**Pocket camera quadcopter: product brief**

**Who and why**
- Our consumer brand wants a small foldable quadcopter with a camera for teenagers and adults who fly for fun. It must travel in a pocket without a case.
- A contract manufacturer builds it: 120,000 a year.

**Size and mass**
- Ready to fly: within 110 x 110 mm over the turning propellers, 32 mm high.
- Folded: frame within 58 x 58 mm, propellers not counted.
- Take-off mass: 30 g at most.

**Flight**
- 7 minutes of hover with video running.
- Full thrust of at least 1.6 times the weight on a full charge.
- Hand controller on 2.4 GHz, 30 m range outdoors.
- The pilot can tell front from rear in the air.

**Camera**
- 640 x 480 live picture to a phone over WiFi.

**Handling**
- Arms open and fold by hand, without tools. They stay put in flight and in the pocket.
- No loose wires outside, open or folded.
- Charges from a 5 V USB lead within 90 minutes, with the arms open or folded.

**Knocks and safety**
- Survives 15 N upward under any one landing foot.
- Survives a 10 N fingertip push sideways on an arm, at its rotor, against either end of its travel.
- A blocked propeller is switched off within 0.5 s.
- The battery can be reached only with a tool.

**Environment**
- Indoors and calm, dry days outdoors, 10 to 35 °C. Lands on smooth floors and tables.

**Design reasoning**

## What 25 g has to do

I set a working mass of 25 g, below the 30 g limit, because flight time falls quickly with mass. Each rotor then carries 25 / 4 = 6.3 gf in hover.

The knocks set the structure. With the rotor 15.6 mm from its fold pivot:

- 15 N under a foot puts 15 x 15.6 = 234 N mm into the pivot.
- 10 N sideways at the pod puts 156 N mm into a stop.

## Four arms around one small body

The pivots stand 24 mm from the centre on the diagonals, so adjacent pivots are 34 mm apart. The open rotors are 56 mm apart. All arms fold 117° the same way, each against its own side of the body, like a pinwheel.

| Choice | Taken | Alternative | Why it loses |
|---|---|---|---|
| Folding | Pinwheel, 51.7 mm folded | Two arms fold toward each other along one side | Needs 2 x (15.6 + 4.05) = 39 mm between pivots 34 mm apart |
| Propeller | 43 mm | 30 mm, whose discs clear each other when folded | Hover power rises 43 / 30 = 1.4 times, and flight drops below 6 minutes |
| Arm | Two halves, split at mid-height | One closed piece | The lead duct between hub and motor would need a core that cannot be drawn |
| Pivot | Moulded post, screw in its end | The screw itself as pivot pin | Its tightness would set the arm's friction |
| Holding the arm | Springy wall of the shell | Separate spring | Four more pieces to fit, for a force that the wall can give |

The price of 43 mm propellers is that the folded rotor axes are only 31 mm apart. The user must turn the blades past each other when folding.

## Rotors

Each propeller is pressed straight onto a brushed coreless motor, 6 mm across and 15 mm long, with a 0.8 mm shaft.

- **Full throttle, fresh cell:** an estimated 11.8 gf at 26,000 rpm and 0.62 N mm. The motor's peak is 0.7 N mm.
- **Hover:** 26,000 x √(6.3 / 11.8) = 19,000 rpm, at 0.34 N mm. The motor is rated for 0.4 N mm.
- **Bearings:** the two sleeves inside the motor. The pod adds none.

The propeller bore is 0.75 mm ± 0.03, so it is 0.02 to 0.08 mm tight on the shaft. That grip alone drives and holds the propeller. The front propellers are blue and the rear ones white, to show the heading.

## A pivot that the screw can't clamp

A 2.8 mm post hangs from the upper shell. The hub turns on it with 0.1 mm of play on the diameter. A lobe of the lower shell comes up beneath, and a screw draws it against the end of the post. The space between the lobes is 7.2 mm and the hub is 7.0 mm high, so 0.2 mm of float remains however hard the screw is driven.

The foot load reaches the post as a pair of forces of 234 / 7 = 33 N at the two ends of the hub. Both lie close to a lobe, so the post itself bends little. The neck that joins the upper lobe to the shell takes more; I estimate 15 MPa there and 35 MPa at its corner, still to be tested.

## Staying open, staying folded

Clockwise propellers push their arms anticlockwise, which is the folding direction. The hold must therefore beat 0.62 N mm in flight, and briefly 4.2 V / 1.7 ohms x 0.68 N mm/A = 1.7 N mm when a motor starts or is blocked on a fresh cell. A curved wall beside each hub, 1.1 mm thick and free at one end, carries a rib whose tip stands 0.4 mm inside the hub's rim. It drops into one hub groove at open and another at folded. I estimate a release torque of at least 7 N mm from either position.

At open, a lug on the foot meets a guard on the lower shell, at a mean radius of 5.1 mm: 156 / 5.1 = 31 N. The stop face is radial, so the push runs along the guard and doesn't spread it. At folded, the foot's beam meets the upper shell's skirt, backed from inside by a block on the lower shell.

## Leads through a moving joint

The motor leads leave the bottom of the can, rise through a duct in the foot and run inside the beam. In the hub they lie in a loop around the pivot sleeve. The loop rolls as the arm swings, then leaves through a slot in the hub floor.

## Power, picture and heat

The cell is a 3.7 V, 220 mAh pouch. Hover draws about 1.6 A; using 90 % of the charge gives 0.9 x 0.22 / 1.6 = 0.124 h, or 7.4 minutes. Full throttle takes up to 4 A, so the cell plug has two 2 A contacts for each pole.

The flight board lies above the cell. The WiFi board sits under the crown, close behind the camera. It turns about 0.13 x 3.7 = 0.5 W into heat. Air enters through the belly and leaves by five slots in the rear wall. The charge socket is in that wall too, beside the folded pod. Each radio has a 30 mm quarter-wave wire inside the shell.

## Pieces at 120,000 a year

This volume pays for steel moulds, so shape that would otherwise be extra parts goes into the mouldings. Walls are about 1 mm.

| Piece | Count | Material | Process and what it asks |
|---|---|---|---|
| Upper shell | 1 | ABS | Injection moulded; slides for lens barrel and rear slots |
| Lower shell | 1 | ABS | Injection moulded, no slide |
| Pivot ring | 4 | ABS, blue | Injection moulded |
| Arm | 4 | ABS | Injection moulded; windows run out at the top, so no slide |
| Foot | 4 | ABS | Injection moulded; tool reaches up through the latch loop |
| Propeller | 4, two of each hand | PP | Injection moulded; ground core pin for the bore |
| Flight board, WiFi board | 1 each | FR4 | Etched, placed, reflowed |
| Foam pad | 1 | EVA foam | Die cut |

Bought: motors, cell, camera, switch, sockets and plugs, six 1.4 x 7 screws and two 1.4 x 4 screws.

## Built upside down

1. Glue the rings and camera into the upper shell. Fit the WiFi board with its two short screws.
2. Press each motor into its arm from below and snap on the foot. The motor's plug drops through the hub first.
3. Slide the arms onto their posts. Add the flight board and connect the plugs.
4. Stick the cell to its pad, close the lower shell and drive six screws.
5. Press on the propellers.

For service, the same six screws open the body. With the cell peeled off its pad, every motor unplugs.

## Check against the brief

- **Open size:** met. 56 + 43 = 99 mm square of 110, 29 mm high of 32.
- **Folded frame:** met, 51.7 mm square of 58.
- **Pocket without a case:** to be tested. The PP blades lie bare on top; if they stay bent, they must be thicker.
- **Mass:** to be weighed; the estimate is 25 g.
- **7 minutes:** to be tested. The sum gives 7.4, but each extra gram costs about 0.4 minutes, so at 27 g it would be missed, and the mouldings would have to lose mass.
- **Thrust:** to be tested. The estimate is 4 x 11.8 / 25 = 1.9, and 1.7 at 27 g.
- **30 m range, live picture:** to be tested.
- **Front and rear:** to be tested; the propeller colours must still tell apart when they spin.
- **Arms stay put:** to be tested, including wear of the rib. So is moving them by hand, which takes at least 7 / 15.6 = 0.45 N at the rotor.
- **No wires outside:** met; they run within foot, beam, hub and shells. Lead life over many folds is to be tested.
- **Charging:** about an hour at 0.28 A, to be tested. With the arms folded, the pod's latch stands only 0.3 mm to the side of the socket, so plugging in is to be tested too.
- **15 N and 10 N knocks:** to be tested, the push at both stops.
- **Blocked propeller:** firmware is set to 0.3 s; to be tested.
- **Battery behind a tool:** met, six screws.
- **10 to 35 °C:** to be tested. I expect the WiFi board to run 35 to 40 K above still air, and this is the main thermal risk: up to 75 °C on a 35 °C day. If the chip isn't rated for that, the board needs a heat spreader.

A trade-off I accept:

- The belly clears the floor by only 1.3 mm, which suits tables but not carpet.

Open before release:

- The folded front pod passes the lens barrel with 0.14 mm to spare. Pivot play can take about 0.12 mm of that, as the arm rocks on its stop only 4.5 mm from the pivot. That leaves almost nothing for moulding tolerances, so the barrel must be shortened.
- A propeller at the loose end of its bore tolerance has only 0.02 mm of grip. With an estimated 6 MPa left on 3.5 mm of shaft once the PP has relaxed, and a friction of 0.2, it still holds π x 0.8 x 3.5 x 6 x 0.2 = 11 N against 0.12 N of lift, and 11 x 0.4 = 4 N mm against the 1.7 of a blocked motor. Spin and pull-off are to be tested on the loosest propellers before release, as one that lets go can hit someone in the face. Should any slip, the bore must be made tighter.
- The WiFi chip's ratings and pin numbers must be checked against its data sheet before boards are ordered.

design.py (build123d, millimetres) builds the pieces and their assembly, and ends with product, the parts list, where each made piece names the folder of its shop programs. Its other words: bodies: what moves as one, the first standing still; joins: how the copies of a body hold; joints: a tree, each at 0 in the pose drawn; holds_by: the pair that keeps a setting, or hand, or load; stops: copies that meet at the end of a range; followers: pushed along until they touch; cables: drawn only; order: each copy with the way it comes from, and how far; show: about six seconds of the product at work; limbs: a latch, tab or flap that bends as part of its piece; yearly: how many are made in a year; spec: the ratings, loads, sizes and flows of such a product; drives: what moves each axis; tools: tool points with their payload; balances: it walks, flies, swims or balances; tolerances: datums, sizes and fits that matter, by piece. Part 1 of 2:

FILE: design.py
"""Pocket quadcopter with four folding arms and a WiFi camera. The camera looks along -y, so the aircraft's left is +x."""
import math
from functools import cache

from build123d import *


# ---- Axes
PIVOT = 24                      # body centre to fold pivot, on the diagonal
ARM = 15.6                      # fold pivot to rotor
FOLD = 117                      # every arm folds anticlockwise, against its own side
CORNERS = {"rear left": 45, "rear right": 135, "front right": 225, "front left": 315}
CLOCKWISE = ("rear right", "front left")

# ---- Mouldings
WALL = 1
DRAFT = 1
LEAN = math.tan(math.radians(DRAFT))
BORE_LEAN = 0.01                # 0.6 degrees, on posts, bores and pods

# ---- Upper shell
Z_SKIRT, Z_LEDGE, Z_DECK, Z_CROWN = 10.7, 14.8, 18, 21.6
WAIST, WAIST_ANGLE = 14.5, 13   # the skirt is a shallow V on each side
FOLD_FLAT = 16.1                # flat that a folded arm lies along
FLANK_TOP, FLANK_FOOT, FLANK_BEARING, FLANK_SLOPE = 7.4, 11.55, 67.5, 55
RIDGE = [((12.3, 21.2), 21, 24), ((15.9, 19.7), 8, 29)]     # point on the diagonal, bearing and slope of each pair of facets
DECK_Y, DECK_HALF, DECK_SLOPE = 15.3, 11.6, 24.5
HOOD_HALF, HOOD_Y, Z_HOOD = 3.7, -14.8, 17.25
Z_LENS, BARREL_R, BARREL_Y, COLLAR_R, COLLAR_Y, OPENING_R = 13.6, 3.05, -17.6, 3.45, -15.6, 1.85
NOTCH_Y, NOTCH_W, NOTCH_X = 1.05, 5.5, -14.2        # a nail goes in on each side of the switch's knob
PORT_X, PORT_W, Z_PORT = -5.5, 4.6, 16.8            # charge port in the rear wall, beside the folded pod
OUTLETS, OUTLET_W, OUTLET_H, Z_OUTLET = (-1.2, 1.2, 3.6, 6, 8.4), 1.4, 3, 15.3      # warm air leaves by the rear wall

# ---- Pivot
HUB_R, HUB_END, HUB_GAP, HUB_EDGE = 4.25, 1.1, 0.15, 0.5
Z_HUB_BOTTOM, Z_SPLIT, Z_HUB_TOP = 10.1, 13.6, 17.1      # arm and foot meet halfway up the hub
END_FLOAT = 0.1                 # above and below the hub
Z_CAP, Z_CUP = Z_HUB_TOP + END_FLOAT, Z_HUB_BOTTOM - END_FLOAT
CAP_R, Z_CAP_TOP = 4.1, 18.85
RING_R, Z_RING, Z_RING_TOP, RING_PLAY = 5.05, 17.6, 19.2, 0.06
NECK_W, Z_NECK = 4.8, 18.15     # under the ring
SHOULDER_R, SHOULDER = 4.6, (-20, 211)          # the arc on which the ring stops
NECK_GUSSET = (155, 211)                        # the arc of the fillet under the neck
POST_R, Z_POST, PIVOT_PLAY = 1.4, 9.6, 0.1
SLEEVE_R, SLEEVE_PLAY = 2.35, 0.1               # the arm's bearing, which also walls the leads off from the post
GUARD_R, Z_GUARD, Z_GUARD_TOP, GUARD_FROM = 6, 11.2, 14.2, 208
SHROUD_R, Z_SHROUD, Z_SHROUD_TOP, SHROUD_FROM = 5.5, Z_GUARD_TOP + 0.2, Z_CAP - 0.1, 195      # thick enough to be the detent's spring
# The rib's flanks hold the arm open and folded. Folding draws the spring inward, so the first is flat enough not to lock
DETENT_AT, DETENT_DEPTH, RIB_FLANKS = -43, 0.4, (20, 50)
GROOVE_DEPTH, GROOVE_FLANKS = 0.5, (28, 58)     # deeper and steeper than the rib, so that a groove bears with its edge
DETENT_PRELOAD = 0.1            # at each stop a flank still bends the spring by this much, and the spring presses the arm home
CUP_R, Z_CUP_BOTTOM, Z_CUP_EDGE = 4.85, 7.4, 8.9
GUARD_BASE_R = 5.8              # the guard stands on its lobe with its full thickness
GUARD_ROOT, STOP_ROOT = 0.7, 0.7        # the fillets inside the guard and under its stop face, which the foot clears
STOP_AT = -34                   # the open stop's face is radial, so that the foot pushes along the guard, not outward
LEAD_SLOT = (48, 195)           # the arc of the hub's floor that swings past the leads

# ---- Arm and foot
BEAM_HALF, BEAM_CROWN, BEAM_BLEND = 2.35, 0.6, 3
BEAM_KNEE, BEAM_RISE = 5, 2.5   # clear of the ring, the beam's back climbs to the pod
POD_R, POD_TOP_R, Z_POD_TOP, POD_CAP = 4.05, 3.95, 23.2, 1
WINDOW_W, Z_WINDOW = 3.1, 18.7
LOOP_R, LOOP_T, LOOP_HALF, LOOP_OPEN, Z_LOOP_BAR, Z_LOOP_TOP = 5.2, 0.95, 2.6, 1.5, 16.1, 17.2
Z_LOOP_ROOT, Z_LOOP_FOOT = 11.6, 10.1       # the legs are a full wall thick, and run on down the cup to be long enough to spring
APRON = 54                      # half the arc over which the pod's wall reaches down behind the legs
BARB, BARB_ANGLE, LATCH_MARGIN = 0.3, 32, 0.1
Z_TAPER, Z_HEEL, HEEL_R, PEG_R = 5, 2.6, 2.6, 1.2
LUG_HALF, LUG_REACH, Z_LUG = 1.7, 5.7, 4.7

# ---- Motor: 0615 coreless, 6 mm can and 0.8 mm shaft
MOTOR_R, MOTOR_L, SHAFT_R, SHAFT_OUT = 3, 15, 0.4, 5
MOTOR_GRIP, SHAFT_GRIP = 0.1, 0.05      # interference on the diameter: across the pod's two ribs, and in the propeller's bore
PROP_BORE_BAND = 0.03           # each way, from a ground core pin
MOTOR_FLOAT = 0.3               # under the can, so that a long one can't hold the latch open
Z_MOTOR = Z_POD_TOP - POD_CAP

# ---- Propeller
Z_PROP, PROP_HUB_R, PROP_HUB_H, PROP_R = Z_POD_TOP, 1.9, 5.8, 21.5
PROP_STEP_R, PROP_STEP_H, PROP_GAP = 1.55, 0.8, 0.3     # the hub's stepped foot is free in the pod's cap, however far the motor settles
Z_BLADE, CAMBER, BLADE_EDGE = 3.05, 0.022, 0.15
BLADE_ANGLES = (-4, 0, 1, 1)
# Radius, half chord, pitch angle and greatest thickness. The middle of a blade keeps the moulder's least wall
BLADE = [(0.6, 1.5, 34.5, 0.9), (5, 2.9, 21.2, 0.85), (10, 3.7, 16, 0.85), (15, 3.75, 14.6, 0.85), (19.5, 2.8, 14.1, 0.85), (PROP_R, 0.6, 14, 0.4)]
AEROFOIL = [(0, 0), (0.02, 1.3), (0.5, 0.9), (0.9, 1.3), (1, 0)]       # control points of the section: share of the chord, and of the thickness

# ---- Lower shell
TRAY_W, TRAY_FRONT, Z_TRAY, TRAY_CORNER = 22, -14.3, 1.3, 1.4
TRAY_REAR = 15.4
TRAY_Y = (TRAY_FRONT + TRAY_REAR) / 2
Z_FLANGE, FLANGE_INSET = Z_SKIRT - WALL, 0.25
VENTS, VENT_L, VENT_W = (-10.4, -6.8, 6.8, 10.4), 13, 1.6
CRADLES, INLET = (-8.6, 0, 8.6), (12.3, 0)                  # the cell's ribs, and the air inlet in the flange

# ---- Screws: 1.4 pan head
SCREW_L, WIFI_SCREW_L, PILOT_R, CLEAR_R, HEAD_ROOM_R = 7, 4, 0.55, 0.8, 1.5
Z_PIVOT_SCREW, Z_BOARD_SCREW = Z_POST - WALL, Z_FLANGE - 0.3
HEAD_PAD_R = 2.9                # a board screw's head bears on a pad, so that its tip stays clear of the sloping flank
Z_BOARD_PILOT = 17.5            # its boss is cored up to that flank

# ---- Electrics
BOARD_T, Z_BOARD, Z_WIFI, FOAM_T = 0.8, 12.4, 16.1, 3.5     # the pad is squeezed 26 %
BOSS_OUT, BOSS_ASIDE = 12.8, 6.8
BOARD_SCREWS = [(BOSS_OUT, BOSS_ASIDE), (-BOSS_OUT, -BOSS_ASIDE)]
BOARD_PINS = [(4.8, 12.2), (BOSS_ASIDE, -BOSS_OUT)]
BOARD_REST = 16.6               # from the centre to the ribs that back the board's corners
LAMPS = [(BOSS_OUT, -7.3), (-BOSS_OUT, 7.3)]
BOARD_HOLE, WIFI_HOLE, BOARD_ROUND, WIFI_ROUND = 1.6, 1.3, 0.6, 1
BOARD_OUTLINE = [(10.3, -2.6), (10.3, 2.6), (13.9, 2.6), (14.8, 6.2), (14.8, 10.5), (10.5, 14.8), (6.2, 14.8), (5, 14.1), (-5, 14.1), (-6.2, 14.8), (-10.5, 14.8),
                 (-14.8, 10.5), (-14.8, 6.2), (-13.3, 0), (-14.8, -6.2), (-14.8, -10.5), (-10.5, -14.8), (-6.2, -14.8), (-3.1, -14), (-3.1, -10.8), (3.1, -10.8),
                 (3.1, -14), (6.2, -14.8), (10.5, -14.8), (14.8, -10.5), (14.8, -6.2), (13.9, -2.6)]
WIFI_W, WIFI_L, WIFI_SCREWS, WIFI_PINS = 19, 17, [(7.4, -6.4), (-7.4, 6.4)], [(7.6, 6.6), (-7.6, -6.6)]
FOAM_W, FOAM_L, FOAM_ROUND, CELL_FOAM = 8, 5, 0.8, (-0.7, -3.1)
CELL_W, CELL_L, CELL_T, Z_CELL, CELL_TERRACE, CELL_PLAY = 18, 27, 7, 2.8, 4, 0.6        # a 701825 pouch, and 2 more for its protection board
CAMERA_W, CAMERA_BASE, LENS_R, LENS_L = 5, 2.2, 1.78, 3.5
CAMERA_Y = HOOD_Y + WALL
PLUG_PITCH, SOCKET_H, PLUG_BACK, PLUG_WIRE = 1.2, 1.4, 2.3, 0.8      # JST ACH
MOTOR_SOCKET_AT = 14.6          # from the centre, on the diagonal
# x, y and the direction in which the leads leave
CELL_SOCKET, LINK_SOCKET, WIFI_SOCKET = (0, 6.4, 90), (6.2, 0, 0), (6.2, 0, 0)
CHARGE_SOCKET, FLEX_SOCKET, SWITCH = (PORT_X, 11.6, 90), (0, -5.6, 270), (-11.5, 1.65, 180 + WAIST_ANGLE)      # the switch lies along the skirt
CHARGE_PITCH, CHARGE_HOLE = 1.25, 0.5
CHARGE_PINS = [(PORT_X + side * CHARGE_PITCH / 2, CHARGE_SOCKET[1]) for side in (1, -1)]
FLEX_WAYS, FLEX_PITCH = 17, 0.3
SWITCH_TRAVEL = 1.5
RADIO_AERIAL, WIFI_AERIAL = (-10.3, -5.4), (8.3, 4)


def polar(r, angle):
    return r * math.cos(math.radians(angle)), r * math.sin(math.radians(angle))


def corner(angle):
    """A pivot's own frame: x runs out along the open arm."""
    return Rot(0, 0, angle) * Pos(PIVOT, 0, 0)


PIVOTS = [corner(angle) for angle in CORNERS.values()]


def section(points, plane=Plane.XZ):
    with BuildSketch(plane) as sketch:
        Polygon(*points, align=None)
    return sketch.sketch


def spun(profile, x=0):
    """A solid of revolution from (r, z) points, about an upright axis at x."""
    with BuildPart() as part:
        revolve(section([(x + r, z) for r, z in profile]), Axis((x, 0, 0), (0, 0, 1)))
    return part.part


def sector(profile, start, end):
    """A part of a solid of revolution from (r, z) points, between two bearings."""
    with BuildPart() as part:
        revolve(section(profile, Plane.XZ.rotated((0, 0, start))), Axis.Z, end - start)
    return part.part


def peg(r, z0, z1, lean=LEAN, x=0):
    """A cone of radius r at z0 that narrows toward z1."""
    return spun([(0, z0), (r, z0), (r - lean * abs(z1 - z0), z1), (0, z1)], x)


def block(x0, x1, y0, y1, z0, z1, draft=DRAFT, round_by=0):
    """A block of that plan at z0 that narrows toward z1; a negative draft widens it."""
    height = abs(z1 - z0)
    wide, narrow, flare = (z0, z1, 0) if draft >= 0 else (z1, z0, 2 * height * math.tan(math.radians(-draft)))
    with BuildPart() as upright:
        with BuildSketch() as plan:
            Rectangle(abs(x1 - x0) + flare, abs(y1 - y0) + flare)
            if round_by:
                fillet(plan.vertices(), round_by)
        extrude(amount=height, taper=abs(draft))
    with BuildPart() as part:
        with Locations(((x0 + x1) / 2, (y0 + y1) / 2, wide)):
            add(upright.part, rotation=(0 if narrow > wide else 180, 0, 0))
    return part.part


def facet(reach, z, bearing, slope):
    """A plane that falls by slope toward bearing, and lies reach from the centre at height z."""
    return Plane((*polar(reach, bearing), z), z_dir=(*polar(math.sin(math.radians(slope)), bearing), math.cos(math.radians(slope))))


def ridge_facets(turn=0):
    return [facet(u * math.cos(math.radians(bearing)), z, turn + side * bearing, slope) for (u, z), bearing, slope in RIDGE for side in (1, -1)]


def quarter(facets, inset, z0, z1):
    """A quarter of the body about +x, cut to its facets."""
    upright = 90 - DRAFT
    sides = [facet(WAIST * math.cos(math.radians(WAIST_ANGLE)), Z_LEDGE, side * (45 + WAIST_ANGLE), upright) for side in (1, -1)]
    tip = PIVOT - 2
    with BuildPart() as part:
        extrude(section([(0, 0), (tip, -tip), (tip, tip)], Plane.XY.offset(z0)), z1 - z0)
        for plane in [*sides, facet(FOLD_FLAT, Z_LEDGE, 45, upright), *facets]:
            split(bisect_by=plane.offset(-inset), keep=Keep.BOTTOM)
    return part.part


@cache
def skirt(inset, z0, z1):
    with BuildPart() as part:
        with PolarLocations(0, 4, 45):
            add(quarter([], inset, z0, z1))
        add(block(-DECK_HALF + inset, DECK_HALF - inset, 0, DECK_Y - inset + LEAN * (Z_DECK - z0), z0, z1))
    return part.part


@cache
def skin(inset, z0):
    """Crown, ledge, rear deck and camera hood as one solid, inset from the outside."""
    flanks = [facet(FLANK_TOP, Z_CROWN - 0.1, side * FLANK_BEARING, FLANK_SLOPE) for side in (1, -1)]
    feet = [facet(FLANK_FOOT, Z_LEDGE, side * FLANK_BEARING, 90 - DRAFT) for side in (1, -1)]
    with BuildPart() as deck:
        add(block(-DECK_HALF + inset, DECK_HALF - inset, 7.5, DECK_Y - inset + LEAN * (Z_DECK - z0), z0, Z_CROWN - 0.45 - inset))
        for plane in [facet(DECK_Y, Z_DECK, 90, DECK_SLOPE), *ridge_facets(45), *ridge_facets(135)]:
            split(bisect_by=plane.offset(-inset), keep=Keep.BOTTOM)
    foot = HOOD_HALF - inset + LEAN * (Z_HOOD - z0)
    with BuildPart() as part:
        with PolarLocations(0, 4, 45):
            add(quarter([facet(0, Z_CROWN, 0, 2), *flanks, *feet, *ridge_facets()], inset, z0, Z_CROWN + 1))
        add(skirt(inset, z0, Z_LEDGE - inset))
        add(deck.part)
        add(block(-foot, foot, HOOD_Y + inset - LEAN * (Z_LENS - z0), -8, z0, Z_HOOD - inset))
    return part.part


def hub_room(z0):
    """The room in which a hub turns, under its cap."""
    return peg(HUB_R + HUB_GAP, Z_CAP, z0, -BORE_LEAN)


def detent(tip, z0, z1, flanks=RIB_FLANKS):
    """A V-shaped rib that points at the pivot, its tip at that radius at z0."""
    depth = DETENT_DEPTH + 0.3
    behind, ahead = (depth / math.tan(math.radians(flank)) for flank in flanks)
    with BuildPart() as part:
        rib = section([(tip, 0), (tip + depth, -behind), (tip + depth, ahead)], Plane.XY.offset(z0))
        extrude(rib, (z1 - z0) * math.hypot(1, BORE_LEAN), dir=(-BORE_LEAN, 0, 1))
    return part.part


@cache
def shroud():
    """The curved wall beside a hub. Fast to the shell at one end only, it is the detent's spring."""
    profile = [(HUB_R, Z_SHROUD), (SHROUD_R, Z_SHROUD), (SHROUD_R - 0.04, Z_SHROUD_TOP), (HUB_R, Z_SHROUD_TOP)]
    with BuildPart() as part:
        add(sector(profile, SHROUD_FROM, 350))
        add(block(0, 8, -BEAM_HALF - 0.1, 4, Z_SHROUD, Z_RING, -DRAFT), mode=Mode.SUBTRACT)
    return part.part


def detent_rib(z_top):
    with BuildPart() as part:
        with Locations(Rot(0, 0, DETENT_AT)):
            add(detent(HUB_R - DETENT_DEPTH, Z_SHROUD, z_top))
    return part.part


@cache
def cap():
    """Dished cap, the neck that carries it, the ring's shoulder and the pivot post."""
    root = POST_R + BORE_LEAN * (Z_CAP - Z_POST)
    with BuildPart() as part:
        add(peg(RING_R + 0.15, Z_CAP, Z_NECK))
        add(block(-8, 0, -NECK_W / 2, NECK_W / 2, Z_CAP, Z_NECK), mode=Mode.INTERSECT)
        with BuildSketch(Plane.XZ):
            with BuildLine():
                rim = Polyline((0, Z_POST), (POST_R - 0.3, Z_POST), (POST_R, Z_POST + 0.3), (root, Z_CAP - 0.25), (root + 0.25, Z_CAP), (CAP_R, Z_CAP), (CAP_R, Z_CAP_TOP - 0.15), (CAP_R - 0.15, Z_CAP_TOP),
                               (CAP_R - 0.55, Z_CAP_TOP))
                dish = TangentArc((0.5, Z_CAP_TOP - 0.3), rim @ 1, tangent=(1, 0))
                Polyline(dish @ 0, (0, Z_CAP_TOP - 0.3), rim @ 0)
            make_face()
        revolve(axis=Axis.Z)
        add(sector([(3, Z_CAP), (SHOULDER_R, Z_CAP), (SHOULDER_R, Z_RING), (3, Z_RING)], *SHOULDER))
        add(sector([(HUB_R + HUB_GAP - HUB_EDGE - 0.1, Z_CAP), (SHOULDER_R, Z_CAP), (SHOULDER_R, Z_CAP - HUB_EDGE - 0.3)], *NECK_GUSSET))
        with Locations(Rot(0, 0, DETENT_AT)):       # keeps the detent rib free of the cap
            add(detent(HUB_R - DETENT_DEPTH - 0.14, Z_CAP, Z_RING_TOP), mode=Mode.SUBTRACT)
        add(spun([(0, Z_POST), (PILOT_R + 0.2, Z_POST), (PILOT_R + 0.03, Z_POST + 0.3), (PILOT_R - 0.05, Z_CAP), (0, Z_CAP)]), mode=Mode.SUBTRACT)
    return part.part


def pilot(z, floor):
    """A hole for a tapping screw that comes from below."""
    return spun([(0, z), (PILOT_R + 0.2, z), (PILOT_R, z + 0.3), (PILOT_R - 0.04, floor), (0, floor)])


def screw_boss():
    """A boss on which the flight board lies, joined to the wall beside it."""
    top = Z_BOARD + BOARD_T
    with BuildPart() as part:
        add(peg(1.45, top, Z_CROWN, -LEAN))
        with Locations(Rot(0, 0, -22.5)):
            add(block(0, 2.4, -0.8, 0.8, top, Z_CROWN, -DRAFT))
        add(pilot(top, Z_BOARD_PILOT), mode=Mode.SUBTRACT)
    return part.part


def pin_boss(hole, z):
    """A post with a shoulder at z, and a pin that locates a board."""
    r, seat, tip = hole / 2 - 0.08, hole / 2 + 0.3, z - BOARD_T - 0.8
    return spun([(0, Z_CROWN), (seat + LEAN * (Z_CROWN - z), Z_CROWN), (seat, z), (r, z), (r - 0.02, tip + 0.4), (r - 0.25, tip), (0, tip)])


@cache
def upper_room():
    """All that is hollow in the upper shell, open to below."""
    under, wifi_top = Z_SKIRT - 3, Z_WIFI + BOARD_T
    with BuildPart() as part:
        add(skin(WALL, under))
        with Locations(*PIVOTS):
            add(peg(5.7, Z_CAP - WALL, Z_CROWN, -LEAN), mode=Mode.SUBTRACT)     # backs the neck
            add(block(BOARD_REST - PIVOT, -HUB_R - 0.4, -0.45, 0.45, Z_BOARD + BOARD_T, Z_CROWN, -0.6), mode=Mode.SUBTRACT)      # takes the push on a motor's plug
            add(hub_room(under))
            add(detent_rib(Z_CAP), mode=Mode.SUBTRACT)
        with Locations(*[Pos(*at) * Rot(0, 0, 180 * k) for k, at in enumerate(BOARD_SCREWS)]):
            add(screw_boss(), mode=Mode.SUBTRACT)
        with Locations(*BOARD_PINS):
            add(pin_boss(BOARD_HOLE, Z_BOARD + BOARD_T), mode=Mode.SUBTRACT)
        with Locations(*WIFI_PINS):
            add(pin_boss(WIFI_HOLE, wifi_top), mode=Mode.SUBTRACT)
        with Locations(*WIFI_SCREWS):
            add(peg(1.45, wifi_top, Z_CROWN, -LEAN), mode=Mode.SUBTRACT)
            add(pilot(wifi_top, Z_WIFI + WIFI_SCREW_L + 0.5))
        # Switch notch and charge port run out to the skirt's edge
        flare = LEAN * (Z_LEDGE - under)
        add(block(-17, -12, NOTCH_Y - NOTCH_W / 2 - flare, NOTCH_Y + NOTCH_W / 2 + flare, under, Z_LEDGE - WALL))
        add(block(-17, NOTCH_X + flare, NOTCH_Y - NOTCH_W / 2 - flare, NOTCH_Y + NOTCH_W / 2 + flare, under, Z_LEDGE))
        flare = LEAN * (Z_PORT - under)
        add(block(PORT_X - PORT_W / 2 - flare, PORT_X + PORT_W / 2 + flare, 13, 17.5, under, Z_PORT))
    return part.part


@cache
def outlets():
    """The slots in the rear wall, which widen outward."""
    with BuildPart() as part:
        with BuildSketch(Plane.XZ.offset(-DECK_Y - 3)):
            with Locations(*[(x, Z_OUTLET) for x in OUTLETS]):
                SlotOverall(OUTLET_H, OUTLET_W, rotation=90)
        extrude(amount=3.4 + WALL, taper=DRAFT)
    return part.part


def along_lens(profile):
    """A solid of revolution from (r, y) points, about the camera's axis."""
    with BuildPart() as part:
        revolve(section(profile, Plane.XY.offset(Z_LENS)), Axis((0, 0, Z_LENS), (0, 1, 0)))
    return part.part


def lens_bore():
    return along_lens([(0, BARREL_Y - 1), (OPENING_R + 0.15, BARREL_Y - 1), (OPENING_R + 0.15, BARREL_Y), (OPENING_R, BARREL_Y + 0.15), (OPENING_R - 0.04, CAMERA_Y + 0.2), (0, CAMERA_Y + 0.2)])


@cache
def make_upper_shell():
    barrel = [(0, BARREL_Y), (BARREL_R - 0.3, BARREL_Y), (BARREL_R - 0.04, BARREL_Y + 0.26), (BARREL_R, COLLAR_Y), (COLLAR_R - 0.2, COLLAR_Y), (COLLAR_R - 0.02, COLLAR_Y + 0.18), (COLLAR_R, -WAIST), (0, -WAIST)]
    with BuildPart() as shell:
        add(skin(0, Z_SKIRT))
        with Locations(*PIVOTS):
            add(shroud())
            add(peg(RING_R + 0.05, Z_RING, Z_CROWN, -LEAN), mode=Mode.SUBTRACT)      # the ring's seat
        # The folded arm stops against this face, which leans away so that the beam bears at its foot
        with Locations(*[pivot * Rot(0, 0, FOLD) for pivot in PIVOTS]):
            add(block(0, 8, 0, BEAM_HALF - 0.07, Z_CUP, Z_RING + 0.6, -2 * DRAFT), mode=Mode.SUBTRACT)
        add(along_lens(barrel))
        add(upper_room(), mode=Mode.SUBTRACT)
        add(lens_bore(), mode=Mode.SUBTRACT)
        add(outlets(), mode=Mode.SUBTRACT)
        with Locations(*PIVOTS):
            add(detent_rib(Z_SHROUD_TOP))
            add(cap())
    return shell.part


@cache
def make_pivot_ring():
    bore = CAP_R + RING_PLAY / 2
    with BuildPart() as ring:
        add(spun([(bore + 0.2, Z_RING), (RING_R, Z_RING), (RING_R - 0.03, Z_RING_TOP), (bore + 0.1, Z_RING_TOP), (bore, Z_RING_TOP - 0.2), (bore, Z_RING + 0.2)]))
        fillet(ring.edges().group_by(Axis.Z)[-1].sort_by(SortBy.RADIUS)[-1], 0.35)
        add(block(-8, -2, -NECK_W / 2 - 0.1, NECK_W / 2 + 0.1, Z_RING, Z_NECK), mode=Mode.SUBTRACT)      # bridges the neck, which clocks it
    return ring.part


def beam(z_end):
    """The beam and its blends into the pod, from the arm's split to z_end."""
    with BuildPart() as part:
        with BuildSketch(Plane.XY.offset(Z_SPLIT)) as plan:
            Rectangle(ARM, 2 * BEAM_HALF, align=(Align.MIN, Align.CENTER))
            with Locations((ARM, 0)):
                Circle(POD_R - 0.1)
            fillet(plan.vertices().group_by(Axis.X)[1], BEAM_BLEND)
        extrude(amount=z_end - Z_SPLIT, taper=DRAFT)
    return part.part


def beam_back():
    """All that lies under the beam's crowned back."""
    wide = 2 * BEAM_HALF - 0.5
    drop = BEAM_CROWN * (wide / BEAM_HALF) ** 2
    with BuildPart() as part:
        for x, z in [(0, Z_HUB_TOP), (BEAM_KNEE, Z_HUB_TOP), (ARM, Z_HUB_TOP + BEAM_RISE)]:
            with BuildSketch(Plane.YZ.offset(x)):
                with BuildLine():
                    back = Bezier(*bowed([(-wide, z - drop), (0, z), (wide, z - drop)]))
                    Polyline(back @ 1, (wide, Z_SPLIT - 1), (-wide, Z_SPLIT - 1), back @ 0)
                make_face()
        loft(ruled=True)
    return part.part


def channel(z_end, rise=0):
    """The leads' way inside the beam, from the arm's split to z_end."""
    half = BEAM_HALF - WALL
    with BuildPart() as part:
        for x, z in [(0, z_end), *([(BEAM_KNEE, z_end)] if rise else []), (ARM, z_end + rise)]:
            narrow = half - LEAN * abs(z - Z_SPLIT)
            with BuildSketch(Plane.YZ.offset(x)) as sketch:
                Polygon((-half, Z_SPLIT), (half, Z_SPLIT), (narrow, z), (-narrow, z), align=None)
                fillet(sketch.vertices().group_by(Axis.Y)[-1 if z > Z_SPLIT else 0], 0.3)
        loft(ruled=True)
    return part.part


def half_hub(z_end, edge):
    r = HUB_R - BORE_LEAN * abs(z_end - Z_SPLIT)
    return spun([(0, Z_SPLIT), (HUB_R, Z_SPLIT), (r, z_end - math.copysign(edge, z_end - Z_SPLIT)), (r - edge, z_end), (0, z_end)])


def sleeve():
    """It runs through the whole hub, and locates the foot."""
    top = Z_HUB_TOP - HUB_END
    return spun([(0, Z_HUB_BOTTOM), (SLEEVE_R - 0.25, Z_HUB_BOTTOM), (SLEEVE_R, Z_HUB_BOTTOM + 0.25), (SLEEVE_R + BORE_LEAN * (top - Z_HUB_BOTTOM), top), (0, top)])


def hub_bore():
    """It follows the post's draft."""
    lead_in = 0.35
    low, high = (POST_R + BORE_LEAN * (z - Z_POST) + PIVOT_PLAY / 2 for z in (Z_HUB_BOTTOM, Z_HUB_TOP - lead_in))
    return spun([(0, Z_HUB_BOTTOM), (low, Z_HUB_BOTTOM), (high, Z_HUB_TOP - lead_in), (high + lead_in, Z_HUB_TOP), (0, Z_HUB_TOP)])


@cache
def arm_room():
    """Hub, wire channel and motor seat of the arm, open to below."""
    seat, tab, hole = MOTOR_R - MOTOR_GRIP / 2, ARM / 2, PROP_STEP_R + PROP_GAP
    rib = sector([(MOTOR_R + 0.1, Z_SPLIT + 1), (seat, Z_SPLIT + 2), (seat, Z_MOTOR), (MOTOR_R + 0.1, Z_MOTOR)], -7, 7)
    with BuildPart() as part:
        add(spun([(0, Z_SPLIT), (MOTOR_R + 0.09, Z_SPLIT), (MOTOR_R + 0.01, Z_MOTOR), (hole + 0.02, Z_MOTOR), (hole, Z_POD_TOP), (0, Z_POD_TOP)], ARM))
        with Locations((ARM, 0, 0)):
            with PolarLocations(0, 2, 90):      # across the beam only, so that the pod springs oval round the can
                add(rib, mode=Mode.SUBTRACT)
        add(peg(HUB_R - WALL, Z_SPLIT, Z_HUB_TOP - HUB_END))
        add(channel(Z_HUB_TOP - HUB_END, BEAM_RISE))
        add(block(tab - 0.6, tab + 0.6, -BEAM_HALF, BEAM_HALF, Z_SPLIT, Z_WINDOW, -DRAFT), mode=Mode.SUBTRACT)     # cross rib
    return part.part


def barb():
    """Holds the foot's loop; its underside is the lead-in."""
    tip, top = LOOP_R - LOOP_T + BARB, Z_LOOP_BAR - LATCH_MARGIN
    return sector([(POD_R - 0.5, Z_SPLIT), (POD_R - 0.1, Z_SPLIT), (tip, top - 0.3), (tip, top), (POD_R - 0.5, top)], -BARB_ANGLE / 2, BARB_ANGLE / 2)


def apron():
    """The pod's wall where it reaches down behind the loop's legs. It leads the motor in."""
    low = Z_LOOP_ROOT + 0.1
    return sector([(MOTOR_R + 0.09, Z_SPLIT), (POD_R, Z_SPLIT), (POD_R - 0.02, low + 0.2), (POD_R - 0.2, low), (MOTOR_R + 0.3, low), (MOTOR_R + 0.11, low + 0.3)], -APRON, APRON)


def flank_arc(depth, flank, bent=0):
    """The angle from a V's tip to where its flank, bent back by that much, leaves the hub."""
    return math.degrees(math.acos(((HUB_R - depth) * math.cos(math.radians(flank)) + bent) / HUB_R)) - flank


@cache
def make_arm():
    tab = ARM / 2
    # The angles by which the grooves miss the rib when the arm is at its stops
    past_open, past_folded = (flank_arc(GROOVE_DEPTH, groove) - flank_arc(DETENT_DEPTH, rib, DETENT_PRELOAD) for groove, rib in zip(GROOVE_FLANKS, RIB_FLANKS))
    with BuildPart() as window:
        add(block(2, 5, -WINDOW_W / 2, WINDOW_W / 2, Z_WINDOW, Z_POD_TOP + 1, -DRAFT))
        add(peg(MOTOR_R - 0.02, Z_WINDOW, Z_POD_TOP + 1, 0), mode=Mode.SUBTRACT)
    with BuildPart() as back:
        add(beam(Z_HUB_TOP + BEAM_RISE))
        add(beam_back(), mode=Mode.INTERSECT)
        add(peg(HUB_R - HUB_EDGE - 0.2, Z_SPLIT, Z_CAP, 0), mode=Mode.SUBTRACT)
    with BuildPart() as arm:
        add(spun([(0, Z_SPLIT), (POD_R, Z_SPLIT), (POD_TOP_R, Z_POD_TOP), (0, Z_POD_TOP)], ARM))
        fillet(arm.edges().group_by(Axis.Z)[-1], 0.6)
        add(back.part)
        with Locations((ARM, 0, 0)):
            with PolarLocations(0, 4, 45):
                add(window.part, mode=Mode.SUBTRACT)
            add(barb())
        add(half_hub(Z_HUB_TOP, HUB_EDGE))
        # One groove for open, one for folded
        with Locations(Rot(0, 0, DETENT_AT + past_open), Rot(0, 0, DETENT_AT - FOLD - past_folded)):
            add(detent(HUB_R - GROOVE_DEPTH, Z_SHROUD - 0.2, Z_HUB_TOP, GROOVE_FLANKS), mode=Mode.SUBTRACT)
        add(arm_room(), mode=Mode.SUBTRACT)
        with Locations((ARM, 0, 0)):
            add(apron())
        # The rib runs on as a tongue, which clocks the foot and keeps the leads down
        add(block(tab - 0.6, tab + 0.6, WALL - BEAM_HALF + 0.05, BEAM_HALF - WALL - 0.05, Z_SPLIT, Z_SPLIT - 0.9, 5))
        add(sleeve())
        add(hub_bore(), mode=Mode.SUBTRACT)
    return arm.part


@cache
def foot_room():
    """Hub, wire channel and motor cup of the foot, open to above."""
    floor, under_motor = Z_HUB_BOTTOM + HUB_END, Z_MOTOR - MOTOR_L - MOTOR_FLOAT
    seat, inside = SLEEVE_R + SLEEVE_PLAY / 2, LOOP_R - LOOP_T
    behind_legs = [(1, Z_LOOP_ROOT), (inside - 0.3, Z_LOOP_ROOT), (inside - 0.1, Z_LOOP_ROOT + 0.1), (inside - 0.04, Z_LOOP_ROOT + 0.4), (inside, Z_LOOP_TOP - 0.3), (inside + 0.2, Z_LOOP_TOP), (1, Z_LOOP_TOP)]
    with BuildPart() as cup:
        add(spun([(0, Z_SPLIT), (MOTOR_R + 0.25, Z_SPLIT), (MOTOR_R + 0.1, Z_SPLIT - 0.3), (MOTOR_R + 0.04, under_motor), (MOTOR_R - 0.25, under_motor), (MOTOR_R - 0.28, Z_TAPER + 0.2), (HEEL_R - 0.5, Z_HEEL + WALL), (0, Z_HEEL + WALL)], ARM))
    with BuildPart() as part:
        add(peg(HUB_R - WALL, Z_SPLIT, floor))
        add(spun([(0, Z_HUB_BOTTOM), (seat, Z_HUB_BOTTOM), (seat + 0.01, floor - 0.25), (seat + 0.25, floor), (0, floor)]))
        # The plug drops through slot and seat together, before the sleeve comes in
        add(sector([(1, Z_HUB_BOTTOM), (HUB_R - WALL - 0.1, Z_HUB_BOTTOM), (HUB_R - WALL - 0.08, floor), (1, floor)], *LEAD_SLOT))
        add(channel(floor))
        add(cup.part)
        add(lug(WALL, floor))
        with Locations((ARM, 0, 0)):
            add(sector(behind_legs, -APRON - 1, APRON + 1))
    return part.part


def lug(inset, z_top):
    """The duct in which the leads rise from the motor's end into the beam."""
    reach, half = LUG_REACH - inset, LUG_HALF - inset
    with BuildPart() as part:
        add(block(ARM - reach, ARM, -half, half, z_top, Z_LUG + inset, 0.6))
        chamfer(part.edges().filter_by(Axis.Y).group_by(Axis.Z)[0].sort_by(Axis.X)[0], 2.2 - 0.6 * inset)
    return part.part


def arch(points, round_by):
    """A prism out from the pod's axis, of (y, z) points and their mirror image, with its top corners rounded."""
    with BuildPart() as part:
        with BuildSketch(Plane.YZ.offset(ARM)) as outline:
            Polygon(*points, *[(-y, z) for y, z in reversed(points)], align=None)
            fillet(outline.vertices().group_by(Axis.Y)[-1], round_by)
        extrude(amount=LOOP_R + 1)
    return part.part


def loop_window():
    low = Z_LOOP_FOOT - 1
    return arch([(LOOP_OPEN + LEAN * (Z_LOOP_BAR - low), low), (LOOP_OPEN, Z_LOOP_BAR)], 0.2)


@cache
def make_foot():
    with BuildPart() as loop:
        add(spun([(3.5, Z_LOOP_FOOT), (POD_R + 0.15, Z_LOOP_FOOT), (LOOP_R - 0.02, Z_LOOP_ROOT + 0.4), (LOOP_R, Z_SPLIT), (LOOP_R - 0.04, Z_LOOP_TOP), (3.5, Z_LOOP_TOP)], ARM))
        add(arch([(LOOP_HALF - 0.06, Z_LOOP_FOOT), (LOOP_HALF, Z_SPLIT), (LOOP_HALF - 0.06, Z_LOOP_TOP)], 0.6), mode=Mode.INTERSECT)
        add(loop_window(), mode=Mode.SUBTRACT)
    with BuildPart() as underside:
        add(beam(Z_HUB_BOTTOM))
        fillet(underside.edges().group_by(Axis.Z)[0].filter_by(lambda edge: edge.center().X > 1), STOP_ROOT)
    with BuildPart() as foot:
        with BuildSketch(Plane.XZ) as cup:
            Polygon(*[(ARM + r, z) for r, z in [(0, 0), (PEG_R - 0.1, 0), (PEG_R, Z_HEEL), (HEEL_R, Z_HEEL), (POD_R - 0.2, Z_TAPER), (POD_R - 0.04, Z_HUB_BOTTOM), (POD_R, Z_SPLIT), (0, Z_SPLIT)]], align=None)
            fillet(cup.vertices().filter_by(lambda v: abs(v.Y - Z_TAPER) < 0.01), 4)
            fillet(cup.vertices().group_by(Axis.Y)[0].sort_by(Axis.X)[-1], 0.7)
        revolve(axis=Axis((ARM, 0, 0), (0, 0, 1)))
        add(half_hub(Z_HUB_BOTTOM, GUARD_ROOT))
        add(underside.part)
        add(block(HUB_R - 0.6, GUARD_R - 0.15, 0, 1.8, Z_SPLIT, Z_CUP + STOP_ROOT + 0.1), rotation=(0, 0, STOP_AT))      # meets the guard
        add(lug(0, Z_HUB_BOTTOM + 0.5))
        add(loop.part)
        add(foot_room(), mode=Mode.SUBTRACT)
    return foot.part


def tray(inset, z_top):
    grow = LEAN * (z_top - Z_FLANGE) - inset
    with BuildPart() as part:
        add(block(-TRAY_W / 2 - grow, TRAY_W / 2 + grow, TRAY_FRONT - grow, TRAY_REAR + grow, z_top, Z_TRAY + inset, round_by=TRAY_CORNER + grow))
        fillet(part.edges().group_by(Axis.Z)[0], 0.9 - inset * 0.7)
    return part.part


def guard_ends():
    """Cuts both ends of a guard. The stop face leans away, so that the foot bears at its root, and the guard's base runs on under it."""
    with BuildPart() as stop:
        add(block(0, 8, 0.065, 8, Z_CUP, Z_RING, -2 * DRAFT))
        fillet(stop.edges().filter_by(Axis.X).group_by(Axis.Z)[0].sort_by(Axis.Y)[0], STOP_ROOT)
    with BuildPart() as part:
        add(stop.part, rotation=(0, 0, STOP_AT))
        with Locations(Pos(-PIVOT, 0, 0) * Rot(0, 0, -45 - WAIST_ANGLE)):
            add(block(0, WAIST * math.cos(math.radians(WAIST_ANGLE)) + 0.2, 0, 30, Z_SKIRT, Z_RING, -0.6))
    return part.part


@cache
def cup():
    """The round lobe under a hub, the trough that joins it to the tray, and the guard that stops the open arm."""
    profile = [(3, Z_CUP_EDGE), (CUP_R - 0.02, Z_CUP_EDGE), (GUARD_BASE_R, Z_CUP - 0.1), (GUARD_R, Z_GUARD), (GUARD_R - 0.05, Z_GUARD_TOP - 0.3), (GUARD_R - 0.35, Z_GUARD_TOP), (3, Z_GUARD_TOP)]
    with BuildPart() as guard:
        add(sector(profile, GUARD_FROM, 370 + STOP_AT))
        add(guard_ends(), mode=Mode.SUBTRACT)
    with BuildPart() as part:
        add(spun([(0, Z_CUP_BOTTOM), (3, Z_CUP_BOTTOM), (CUP_R - 0.02, Z_CUP_EDGE), (CUP_R, Z_FLANGE), (CUP_R, Z_CUP), (0, Z_CUP)]))
        add(block(-10.5, -2, -2.1, 2.1, Z_CUP, Z_CUP_BOTTOM + 0.4))
        add(block(-8.4, -1, -4, 4, Z_CUP, Z_CUP_EDGE + 0.05))       # web that carries the stops' torque into the flange
        add(guard.part)
    return part.part


def cradle():
    """A rib across the tray's floor and up both walls, where it ends in ramps."""
    half, floor = (CELL_W + CELL_PLAY) / 2, Z_TRAY + WALL
    side = [(half, Z_CELL), (half + 0.06, Z_CELL + 3.5), (TRAY_W / 2 - WALL + 0.1, Z_FLANGE)]
    with BuildPart() as part:
        add(block(-TRAY_W / 2, TRAY_W / 2, -0.5, 0.5, floor, Z_FLANGE, 0.6))
        extrude(section([*side, *[(-x, z) for x, z in reversed(side)]]), 1, both=True, mode=Mode.SUBTRACT)
    return part.part


@cache
def lower_room():
    """All that is hollow in the lower shell, open to above."""
    floor, room = Z_TRAY + WALL, HUB_R + HUB_GAP
    with BuildPart() as mouth:      # leads the cell's ends in
        end = CELL_L / 2
        extrude(section([(-end, Z_SKIRT - 1.4), (end, Z_SKIRT - 1.4), (end + 0.7, Z_SKIRT), (-end - 0.7, Z_SKIRT)], Plane.YZ), (CELL_W + CELL_PLAY) / 2, both=True)
        add(block(PORT_X - PORT_W / 2, PORT_X + PORT_W / 2, 12, 18, Z_SKIRT - 2, Z_SKIRT), mode=Mode.SUBTRACT)      # the sill stands here, and has its own lead-in
    with BuildPart() as way:
        extrude(section([(-2.15, Z_SKIRT), (-2.2, 9.6), (-3.1, 8.8), (-5.6, 8.8), (-8.2, Z_SKIRT)]), 1.1, both=True)      # the leads' trough
        add(spun([(0, Z_POST), (POST_R + 0.03, Z_POST), (POST_R + 0.15, Z_CUP), (0, Z_CUP)]))       # the post's pilot
        add(peg(CLEAR_R, Z_POST, Z_PIVOT_SCREW))
        add(spun([(0, Z_CUP), (room - GUARD_ROOT, Z_CUP), (room, Z_CUP + GUARD_ROOT), (room + 0.06, Z_GUARD_TOP), (0, Z_GUARD_TOP)]))
    with BuildPart() as part:
        add(tray(WALL, Z_BOARD))
        with Locations((0, TRAY_Y, 0)):
            add(mouth.part)
            # The cell lies in three cradles, with air under it and beside it
            with Locations(*[(0, y) for y in CRADLES]):
                add(cradle(), mode=Mode.SUBTRACT)
        with BuildSketch(Plane.XY.offset(floor)):
            with Locations(*[(0, TRAY_Y + y) for y in VENTS]):
                SlotOverall(VENT_L, VENT_W)
        extrude(amount=-WALL)
        with Locations(*PIVOTS):
            add(way.part)
    return part.part


@cache
def make_lower_shell():
    with BuildPart() as lips:
        add(skirt(WALL + 0.1, Z_SKIRT, Z_SKIRT + 0.9))
        add(skirt(2 * WALL + 0.1, Z_SKIRT, Z_SKIRT + 0.9), mode=Mode.SUBTRACT)
        with BuildPart(mode=Mode.INTERSECT):
            add(block(-17, 17, -5.4, -2.6, Z_SKIRT, Z_BOARD))
            add(block(-12, -10, 12, 18, Z_SKIRT, Z_BOARD))
            add(block(8.5, 11.5, -18, -12, Z_SKIRT, Z_BOARD))
    with BuildPart() as sill:       # closes the port under the board
        add(skirt(FLANGE_INSET + 0.05, Z_SKIRT, Z_BOARD - 0.1))
        add(skirt(FLANGE_INSET + 0.05 + WALL, Z_SKIRT, Z_BOARD - 0.1), mode=Mode.SUBTRACT)
        add(block(PORT_X - PORT_W / 2 + 0.1, PORT_X + PORT_W / 2 - 0.1, 12, 18, Z_SKIRT, Z_PORT), mode=Mode.INTERSECT)
        ramp = [(TRAY_REAR - WALL, Z_BOARD - 0.9), (TRAY_REAR - WALL + 0.45, Z_BOARD), (TRAY_REAR - WALL, Z_BOARD)]
        extrude(section(ramp, Plane.YZ.offset(PORT_X)), PORT_W, both=True, mode=Mode.SUBTRACT)
    # Behind each folded stop a block backs the skirt's free edge
    with BuildPart() as backing:
        with Locations(*PIVOTS):
            add(block(-6.9, -3.5, 1.4, 4.5, Z_SKIRT, Z_BOARD - 0.3))
            add(block(-8.1, -3.5, 2.4, 6, Z_SKIRT, Z_BOARD - 0.3))
        add(skirt(WALL + 0.08, Z_SKIRT, Z_BOARD), mode=Mode.INTERSECT)
        add(block(WALL - TRAY_W / 2 - 0.1, TRAY_W / 2 - WALL + 0.1, -18, 18, Z_SKIRT, Z_BOARD, -DRAFT), mode=Mode.SUBTRACT)      # clear of the cell's way
    with BuildPart() as shell:
        add(skirt(FLANGE_INSET, Z_FLANGE, Z_SKIRT))
        add(tray(0, Z_FLANGE))
        add(block(-TRAY_W / 2, TRAY_W / 2, 0, TRAY_REAR, Z_FLANGE, Z_SKIRT))
        with Locations(*PIVOTS):
            add(cup())
        add(lips.part)
        add(backing.part)
        add(sill.part)
        with Locations(*BOARD_SCREWS):
            add(peg(1.75, Z_SKIRT, Z_BOARD))
            add(peg(HEAD_PAD_R, Z_FLANGE, Z_BOARD_SCREW))
            add(peg(CLEAR_R, Z_BOARD, Z_BOARD_SCREW), mode=Mode.SUBTRACT)
        add(lower_room(), mode=Mode.SUBTRACT)
        with Locations(*PIVOTS):
            add(peg(HEAD_ROOM_R, Z_CUP_BOTTOM, Z_PIVOT_SCREW), mode=Mode.SUBTRACT)
        with BuildSketch(Plane.XY.offset(Z_FLANGE)):        # lamp windows and air inlet
            with Locations(*LAMPS):
                SlotOverall(2.6, 1.4, rotation=90)
            with Locations(INLET):
                SlotOverall(4.6, 1.6, rotation=90)
        extrude(amount=WALL, mode=Mode.SUBTRACT)
    return shell.part


def blade_line(pitch, hand, half):
    """Three points across the middle of a blade: the leading edge is the high one."""
    return [(y, Z_BLADE - hand * y * math.tan(math.radians(pitch)) - CAMBER * y * y) for y in (-half, 0, half)]


def blade_face(pitch, half, thick, side):
    """Control points of a blade's back (side 1) or face: a round nose, and a taper to the trailing edge."""
    with BuildLine() as middle:
        Bezier(*bowed(blade_line(pitch, 1, half)))
    return [((middle.edge() @ along).X, (middle.edge() @ along).Y + side * (BLADE_EDGE + swell * (thick - BLADE_EDGE)) / 2) for along, swell in AEROFOIL]


def propeller():
    """It lifts when it turns clockwise, seen from above."""
    with BuildPart() as blade:
        for x, half, pitch, thick in BLADE:
            back, face = (blade_face(pitch, half, thick, side) for side in (1, -1))
            with BuildSketch(Plane.YZ.offset(x)):
                with BuildLine():
                    Bezier(*back)
                    Bezier(*face)
                    Line(back[0], face[0])
                    Line(back[-1], face[-1])
                make_face()
        loft()
    bore, seat = SHAFT_R - SHAFT_GRIP / 2, Z_MOTOR + SHAFT_OUT - Z_PROP
    with BuildPart() as part:
        add(spun([(0, 0), (PROP_STEP_R, 0), (PROP_STEP_R, PROP_STEP_H), (PROP_HUB_R, PROP_STEP_H), (PROP_HUB_R, PROP_HUB_H), (0, PROP_HUB_H)]))
        fillet(part.edges().group_by(Axis.Z)[-1], PROP_HUB_R - 0.3)
        with PolarLocations(0, 2):
            add(blade.part)
        add(spun([(0, 0), (bore + 0.3, 0), (bore, 0.4), (bore, seat), (0.28, seat), (0.28, PROP_HUB_H), (0, PROP_HUB_H)]), mode=Mode.SUBTRACT)
    return part.part


def bowed(points):
    """Control points of the parabola through three points."""
    (y0, z0), (y1, z1), (y2, z2) = points
    return (y0, z0), (y1, 2 * z1 - (z0 + z2) / 2), (y2, z2)


@cache
def make_propeller_cw():
    return propeller()


@cache
def make_propeller_ccw():
    with BuildPart() as part:
        add(make_propeller_cw())
        mirror(about=Plane.XZ, mode=Mode.REPLACE)
    return part.part


def make_flight_board():
    with BuildPart() as board:
        with BuildSketch() as outline:
            Polygon(*BOARD_OUTLINE, align=None)
            fillet(outline.vertices(), BOARD_ROUND)
            with Locations(*BOARD_SCREWS, *BOARD_PINS):
                Circle(BOARD_HOLE / 2, mode=Mode.SUBTRACT)
            with Locations(*CHARGE_PINS):
                Circle(CHARGE_HOLE / 2, mode=Mode.SUBTRACT)
        extrude(amount=BOARD_T)
    return board.part


def make_wifi_board():
    with BuildPart() as board:
        with BuildSketch():
            RectangleRounded(WIFI_W, WIFI_L, WIFI_ROUND)
            with Locations(*WIFI_PINS):
                Circle(WIFI_HOLE / 2, mode=Mode.SUBTRACT)
            with Locations(*WIFI_SCREWS):
                Circle(BOARD_HOLE / 2, mode=Mode.SUBTRACT)
        extrude(amount=BOARD_T)
    return board.part


def make_foam_pad():
    with BuildPart() as pad:
        with BuildSketch():
            RectangleRounded(FOAM_W, FOAM_L, FOAM_ROUND)
        extrude(amount=FOAM_T)
    return pad.part


# ---- Bought parts
STANDING = (Align.CENTER, Align.CENTER, Align.MIN)


def make_motor_case():
    """Can, brush cap, two sleeve bearings and the fixed magnet; the front face is z = 0."""
    bush = SHAFT_R + 0.02
    with BuildPart() as case:
        add(spun([(0, -MOTOR_L), (MOTOR_R, -MOTOR_L), (MOTOR_R, -0.25), (MOTOR_R - 0.25, 0), (1, 0), (1, 0.4), (bush, 0.4), (bush, -1), (0.55, -1), (0.55, -9.6), (bush, -9.6), (bush, -10.8),
                  (2.15, -10.8), (2.15, -1), (2.7, -1), (2.7, -12.8), (0.8, -12.8), (0.8, -14.2), (0, -14.2)]))
    return case.part


def make_motor_rotor():
    """Shaft, commutator and cup winding."""
    with BuildPart() as rotor:
        add(spun([(0, -14.1), (0.6, -14.1), (0.6, -12.4), (2.58, -12.4), (2.58, -1.5), (2.27, -1.5), (2.27, -11.4), (SHAFT_R, -11.4), (SHAFT_R, SHAFT_OUT - 0.1), (SHAFT_R - 0.1, SHAFT_OUT), (0, SHAFT_OUT)]))
    return rotor.part


def make_cell():
    with BuildPart() as cell:
        with Locations((0, -CELL_TERRACE / 2, 0)):
            Box(CELL_W, CELL_L - CELL_TERRACE, CELL_T, align=STANDING)
        fillet(cell.edges().filter_by(Axis.Y), 1)
        with Locations((0, (CELL_L - CELL_TERRACE) / 2, 0)):      # tabs and protection board under tape
            Box(CELL_W - 2, CELL_TERRACE, 4.5, align=STANDING)
    return cell.part


def make_camera():
    """It looks along +z; the base's front face is z = 0."""
    with BuildPart() as camera:
        with Locations((0, 0, -CAMERA_BASE)):
            Box(CAMERA_W, CAMERA_W, CAMERA_BASE, align=STANDING)
        add(spun([(0, 0), (LENS_R, 0), (LENS_R, LENS_L - 0.15), (LENS_R - 0.15, LENS_L), (1, LENS_L), (0.5, LENS_L - 0.3), (0, LENS_L - 0.3)]))
    return camera.part


def make_screw(length):
    with BuildPart() as screw:
        add(spun([(0, -length), (0.15, -length), (0.7, 1.1 - length), (0.7, 0), (1.35, 0), (1.35, 0.67), (0.95, 1.16), (0, 1.16)]))
        with Locations((0, 0, 1.16)):
            Box(1.5, 0.35, 1.2, mode=Mode.SUBTRACT)
            Box(0.35, 1.5, 1.2, mode=Mode.SUBTRACT)
    return screw.part

def make_plug(ways, grip=0.03):
    """It drops into its socket from above; the leads leave along -y, and a key stands on one side."""
    with BuildPart() as plug:
        with BuildSketch(Plane.XY.offset(0.25)):
            with Locations((0, 1.8 - PLUG_BACK)):
                Rectangle(ways * PLUG_PITCH + 0.4 + grip, 3.6)
            with Locations((ways * PLUG_PITCH / 2 + 0.2, -0.2)):
                Rectangle(0.6, 0.8)
            with Locations((0, 0.6)):
                Rectangle(ways * PLUG_PITCH + 0.8, 0.4)
        extrude(amount=SOCKET_H - 0.25)
    return plug.part


def make_socket(ways):
    with BuildPart() as socket:
        with Locations((0, 2.15 - PLUG_BACK, 0)):
            Box(ways * PLUG_PITCH + 1.8, 4.3, SOCKET_H, align=STANDING)
        add(make_plug(ways, 0), mode=Mode.SUBTRACT)
    return socket.part


def make_charge_socket():
    """Molex PicoBlade, 2 ways at 1.25, with legs through the board; its mouth looks along -y."""
    pins = [side * CHARGE_PITCH / 2 for side in (1, -1)]
    with BuildPart() as socket:
        with Locations((0, -1.7, 0)):
            Box(4.25, 5.5, 3.5, align=STANDING)
        with Locations((0, -2.95, 0.6)):
            Box(3.3, 3, 2.3, align=STANDING, mode=Mode.SUBTRACT)
        with Locations(*[(x, -2.65, 1.4) for x in pins]):
            Box(0.3, 2.4, 0.5, align=STANDING)
        with Locations(*[(x, 0, -BOARD_T - 1) for x in pins]):      # the legs, as clipped
            Cylinder(0.18, BOARD_T + 1, align=STANDING)
    return socket.part


def make_flex_socket():
    """Hirose FH26; the flex enters from -y, under the lid."""
    flex = (FLEX_WAYS + 1) * FLEX_PITCH
    with BuildPart() as socket:
        with Locations((0, -0.3, 0)):
            Box(flex + 1.2, 3.2, 1, align=STANDING)
        with Locations((0, -1.3, 0.35)):
            Box(flex + 0.1, 2, 0.3, align=STANDING, mode=Mode.SUBTRACT)
    return socket.part


def make_switch_body():
    with BuildPart() as body:
        with Locations((0, -0.3, 0)):
            Box(6.7, 2.6, 1.4, align=STANDING)
        with Locations((0, -0.5, 0.15)):
            Box(3 + SWITCH_TRAVEL, 1.4, 1.1, align=STANDING, mode=Mode.SUBTRACT)
        with Locations((0, -1.4, 0.15)):
            Box(1.4 + SWITCH_TRAVEL, 0.4, 1.1, align=STANDING, mode=Mode.SUBTRACT)
    return body.part


def make_switch_slider():
    """It stands at off; pushed to the rear it joins pins 2 and 3."""
    with BuildPart() as slider:
        with Locations((-SWITCH_TRAVEL / 2, -0.5, 0.2)):
            Box(3, 1.3, 1, align=STANDING)
        with Locations((-SWITCH_TRAVEL / 2, -2.6, 0.2)):
            Box(1.3, 3, 1, align=STANDING)
    return slider.part


def under(z, x, y, way):
    """The place of a part that hangs under a board, its mouth toward way."""
    return Pos(x, y, z) * Rot(0, 0, way + 90) * Rot(0, 180, 0)


MOTOR_SOCKETS = [(*polar(MOTOR_SOCKET_AT, angle), angle) for angle in CORNERS.values()]
ROTORS = [pivot * Pos(ARM, 0, 0) for pivot in PIVOTS]

if __name__ == "__main__":
    case, rotor, screw, short_screw = make_motor_case(), make_motor_rotor(), make_screw(SCREW_L), make_screw(WIFI_SCREW_L)
    motor_socket, motor_plug, link_socket, link_plug = make_socket(2), make_plug(2), make_socket(3), make_plug(3)
    propellers = [at * Pos(0, 0, Z_PROP) * Rot(0, 0, angle) for at, angle in zip(ROTORS, BLADE_ANGLES)]
    links = [under(Z_BOARD, *LINK_SOCKET), under(Z_WIFI, *WIFI_SOCKET)]
    assembly = Compound(children=[
        Location() * make_upper_shell(),  # Upper shell-1
        Location() * make_lower_shell(),  # Lower shell-1
        *[pivot * make_pivot_ring() for pivot in PIVOTS],  # Pivot ring
        *[pivot * make_arm() for pivot in PIVOTS],  # Arm
        *[pivot * make_foot() for pivot in PIVOTS],  # Foot
        *[at * Pos(0, 0, Z_MOTOR) * case for at in ROTORS[0::2]],  # Motor case CCW
        *[at * Pos(0, 0, Z_MOTOR) * rotor for at in ROTORS[0::2]],  # Motor rotor CCW
        *[at * Pos(0, 0, Z_MOTOR) * case for at in ROTORS[1::2]],  # Motor case CW
        *[at * Pos(0, 0, Z_MOTOR) * rotor for at in ROTORS[1::2]],  # Motor rotor CW
        propellers[0] * make_propeller_ccw(),  # White propeller CCW-1
        propellers[1] * make_propeller_cw(),  # White propeller CW-1
        propellers[2] * make_propeller_ccw(),  # Blue propeller CCW-1
        propellers[3] * make_propeller_cw(),  # Blue propeller CW-1
        Pos(0, 0, Z_BOARD) * make_flight_board(),  # Flight board-1
        Pos(0, 0, Z_WIFI) * make_wifi_board(),  # WiFi board-1
        Pos(*CELL_FOAM, Z_BOARD - FOAM_T) * make_foam_pad(),  # Foam pad-1
        Pos(0, TRAY_Y, Z_CELL) * make_cell(),  # Cell-1
        Pos(0, CAMERA_Y, Z_LENS) * Rot(90, 0, 0) * make_camera(),  # Camera-1
        *[under(Z_BOARD, *at) * motor_socket for at in MOTOR_SOCKETS],  # Motor socket
        *[under(Z_BOARD, *at) * motor_plug for at in MOTOR_SOCKETS],  # Motor plug
        *[at * link_socket for at in links],  # Link socket
        *[at * link_plug for at in links],  # Link plug
        under(Z_BOARD, *CELL_SOCKET) * make_socket(4),  # Cell socket-1
        under(Z_BOARD, *CELL_SOCKET) * make_plug(4),  # Cell plug-1
        Pos(*CHARGE_SOCKET[:2], Z_BOARD + BOARD_T) * Rot(0, 0, 180) * make_charge_socket(),  # Charge socket-1
        under(Z_WIFI, *FLEX_SOCKET) * make_flex_socket(),  # Flex socket-1
        under(Z_BOARD, *SWITCH) * make_switch_body(),  # Switch body-1
        under(Z_BOARD, *SWITCH) * make_switch_slider(),  # Switch slider-1
        *[pivot * Pos(0, 0, Z_PIVOT_SCREW) * Rot(180, 0, 0) * screw for pivot in PIVOTS],  # Screw
        *[Pos(*at, Z_BOARD_SCREW) * Rot(180, 0, 0) * screw for at in BOARD_SCREWS],  # Screw
        *[Pos(*at, Z_WIFI) * Rot(180, 0, 0) * short_screw for at in WIFI_SCREWS],  # Short screw
    ])


def point(place, *xyz):
    return [round(v, 3) for v in (place * Pos(*xyz)).position]


def way(place, *xyz):
    return [round(v, 3) for v in ((place * Pos(*xyz)).position - place.position).normalized()]


def motor_lead(name, pivot, side, colour):
    """From the brush cap up the lug and along the beam. Round the sleeve it lies in a loop, which rolls as the arm folds; the end under the loop stands still, and goes down the slot and up the trough to its plug."""
    y, curl, apart, z_end = 0.25 * side, 2.8, 0.25 * side, Z_MOTOR - MOTOR_L

    def round_sleeve(angle, z, on=1, climb=0):
        return (*polar(curl, angle), z), (*polar(on, angle + 90), climb)

    in_arm = [((ARM - 0.9, y, z_end), (-0.3, 0, -1)), ((ARM - 2.3, y, z_end - 1.1), (-1, 0, 0)), ((ARM - 3.8, y, z_end + 0.4), (0, 0, 1)), ((ARM - 3.8, y, 10.1), (0, 0, 1)),
              ((ARM - 5.5, y, 11.85), (-1, 0, 0)), ((ARM / 2 - 0.6, y, 11.85), (-1, 0, 0)), ((4.1, 0, 13.2 + apart), (-1, 0, 0.6)),
              round_sleeve(24, 14.3 + apart, 1, 0.5), round_sleeve(60, 15.2 + apart), round_sleeve(100, 15.35 + apart)]
    in_body = [round_sleeve(218, 15.3 + apart), round_sleeve(248 + 5 * side, 13.9, 0, -1), round_sleeve(212, 12.45 - apart, -1), round_sleeve(180 + 5 * side, 10.4, 0, -1),
               ((-4.2, -y, 9.35), (-1, 0, 0)), ((MOTOR_SOCKET_AT + PLUG_BACK - PIVOT, -side * PLUG_PITCH / 2, Z_BOARD - PLUG_WIRE), (-1, 0, 0))]
    return {"d": 0.4, "finish": f"{colour} plastic", "through": [[body, point(pivot, *p), way(pivot, *d)] for body, run in ((f"arm {name}", in_arm), ("body", in_body)) for p, d in run]}


def lead(d, colour, *run):
    return {"d": d, "finish": f"{colour} plastic", "through": [["body", list(p), list(to)] for p, to in run]}


def detent_box(pivot):
    ends = [point(pivot * Rot(0, 0, 45), x, y, z) for x, y, z in ((-SHROUD_R - 0.2, -SHROUD_R - 0.2, Z_SHROUD - 0.1), (2.5, -1.8, Z_CAP - 0.05))]
    return [[min(pair) for pair in zip(*ends)], [max(pair) for pair in zip(*ends)]]


GREY, BLUE, WHITE = "#dcdcdc plastic", "#1eb0f5 plastic", "white plastic"
UP, DOWN = [0, 0, 1], [0, 0, -1]
HANDS = ["CW" if name in CLOCKWISE else "CCW" for name in CORNERS]
# Number, name, pivot, motor case, motor rotor and propeller of each corner
ARMS = [(k + 1, name, PIVOTS[k], f"Motor case {hand}-{k // 2 + 1}", f"Motor rotor {hand}-{k // 2 + 1}", f"{'Blue' if 'front' in name else 'White'} propeller {hand}-1")
        for k, (name, hand) in enumerate(zip(CORNERS, HANDS))]
PLUGS = [*[(f"Motor plug-{n}", f"Motor socket-{n}") for n in (1, 2, 3, 4)], ("Link plug-1", "Link socket-1"), ("Link plug-2", "Link socket-2"), ("Cell plug-1", "Cell socket-1")]
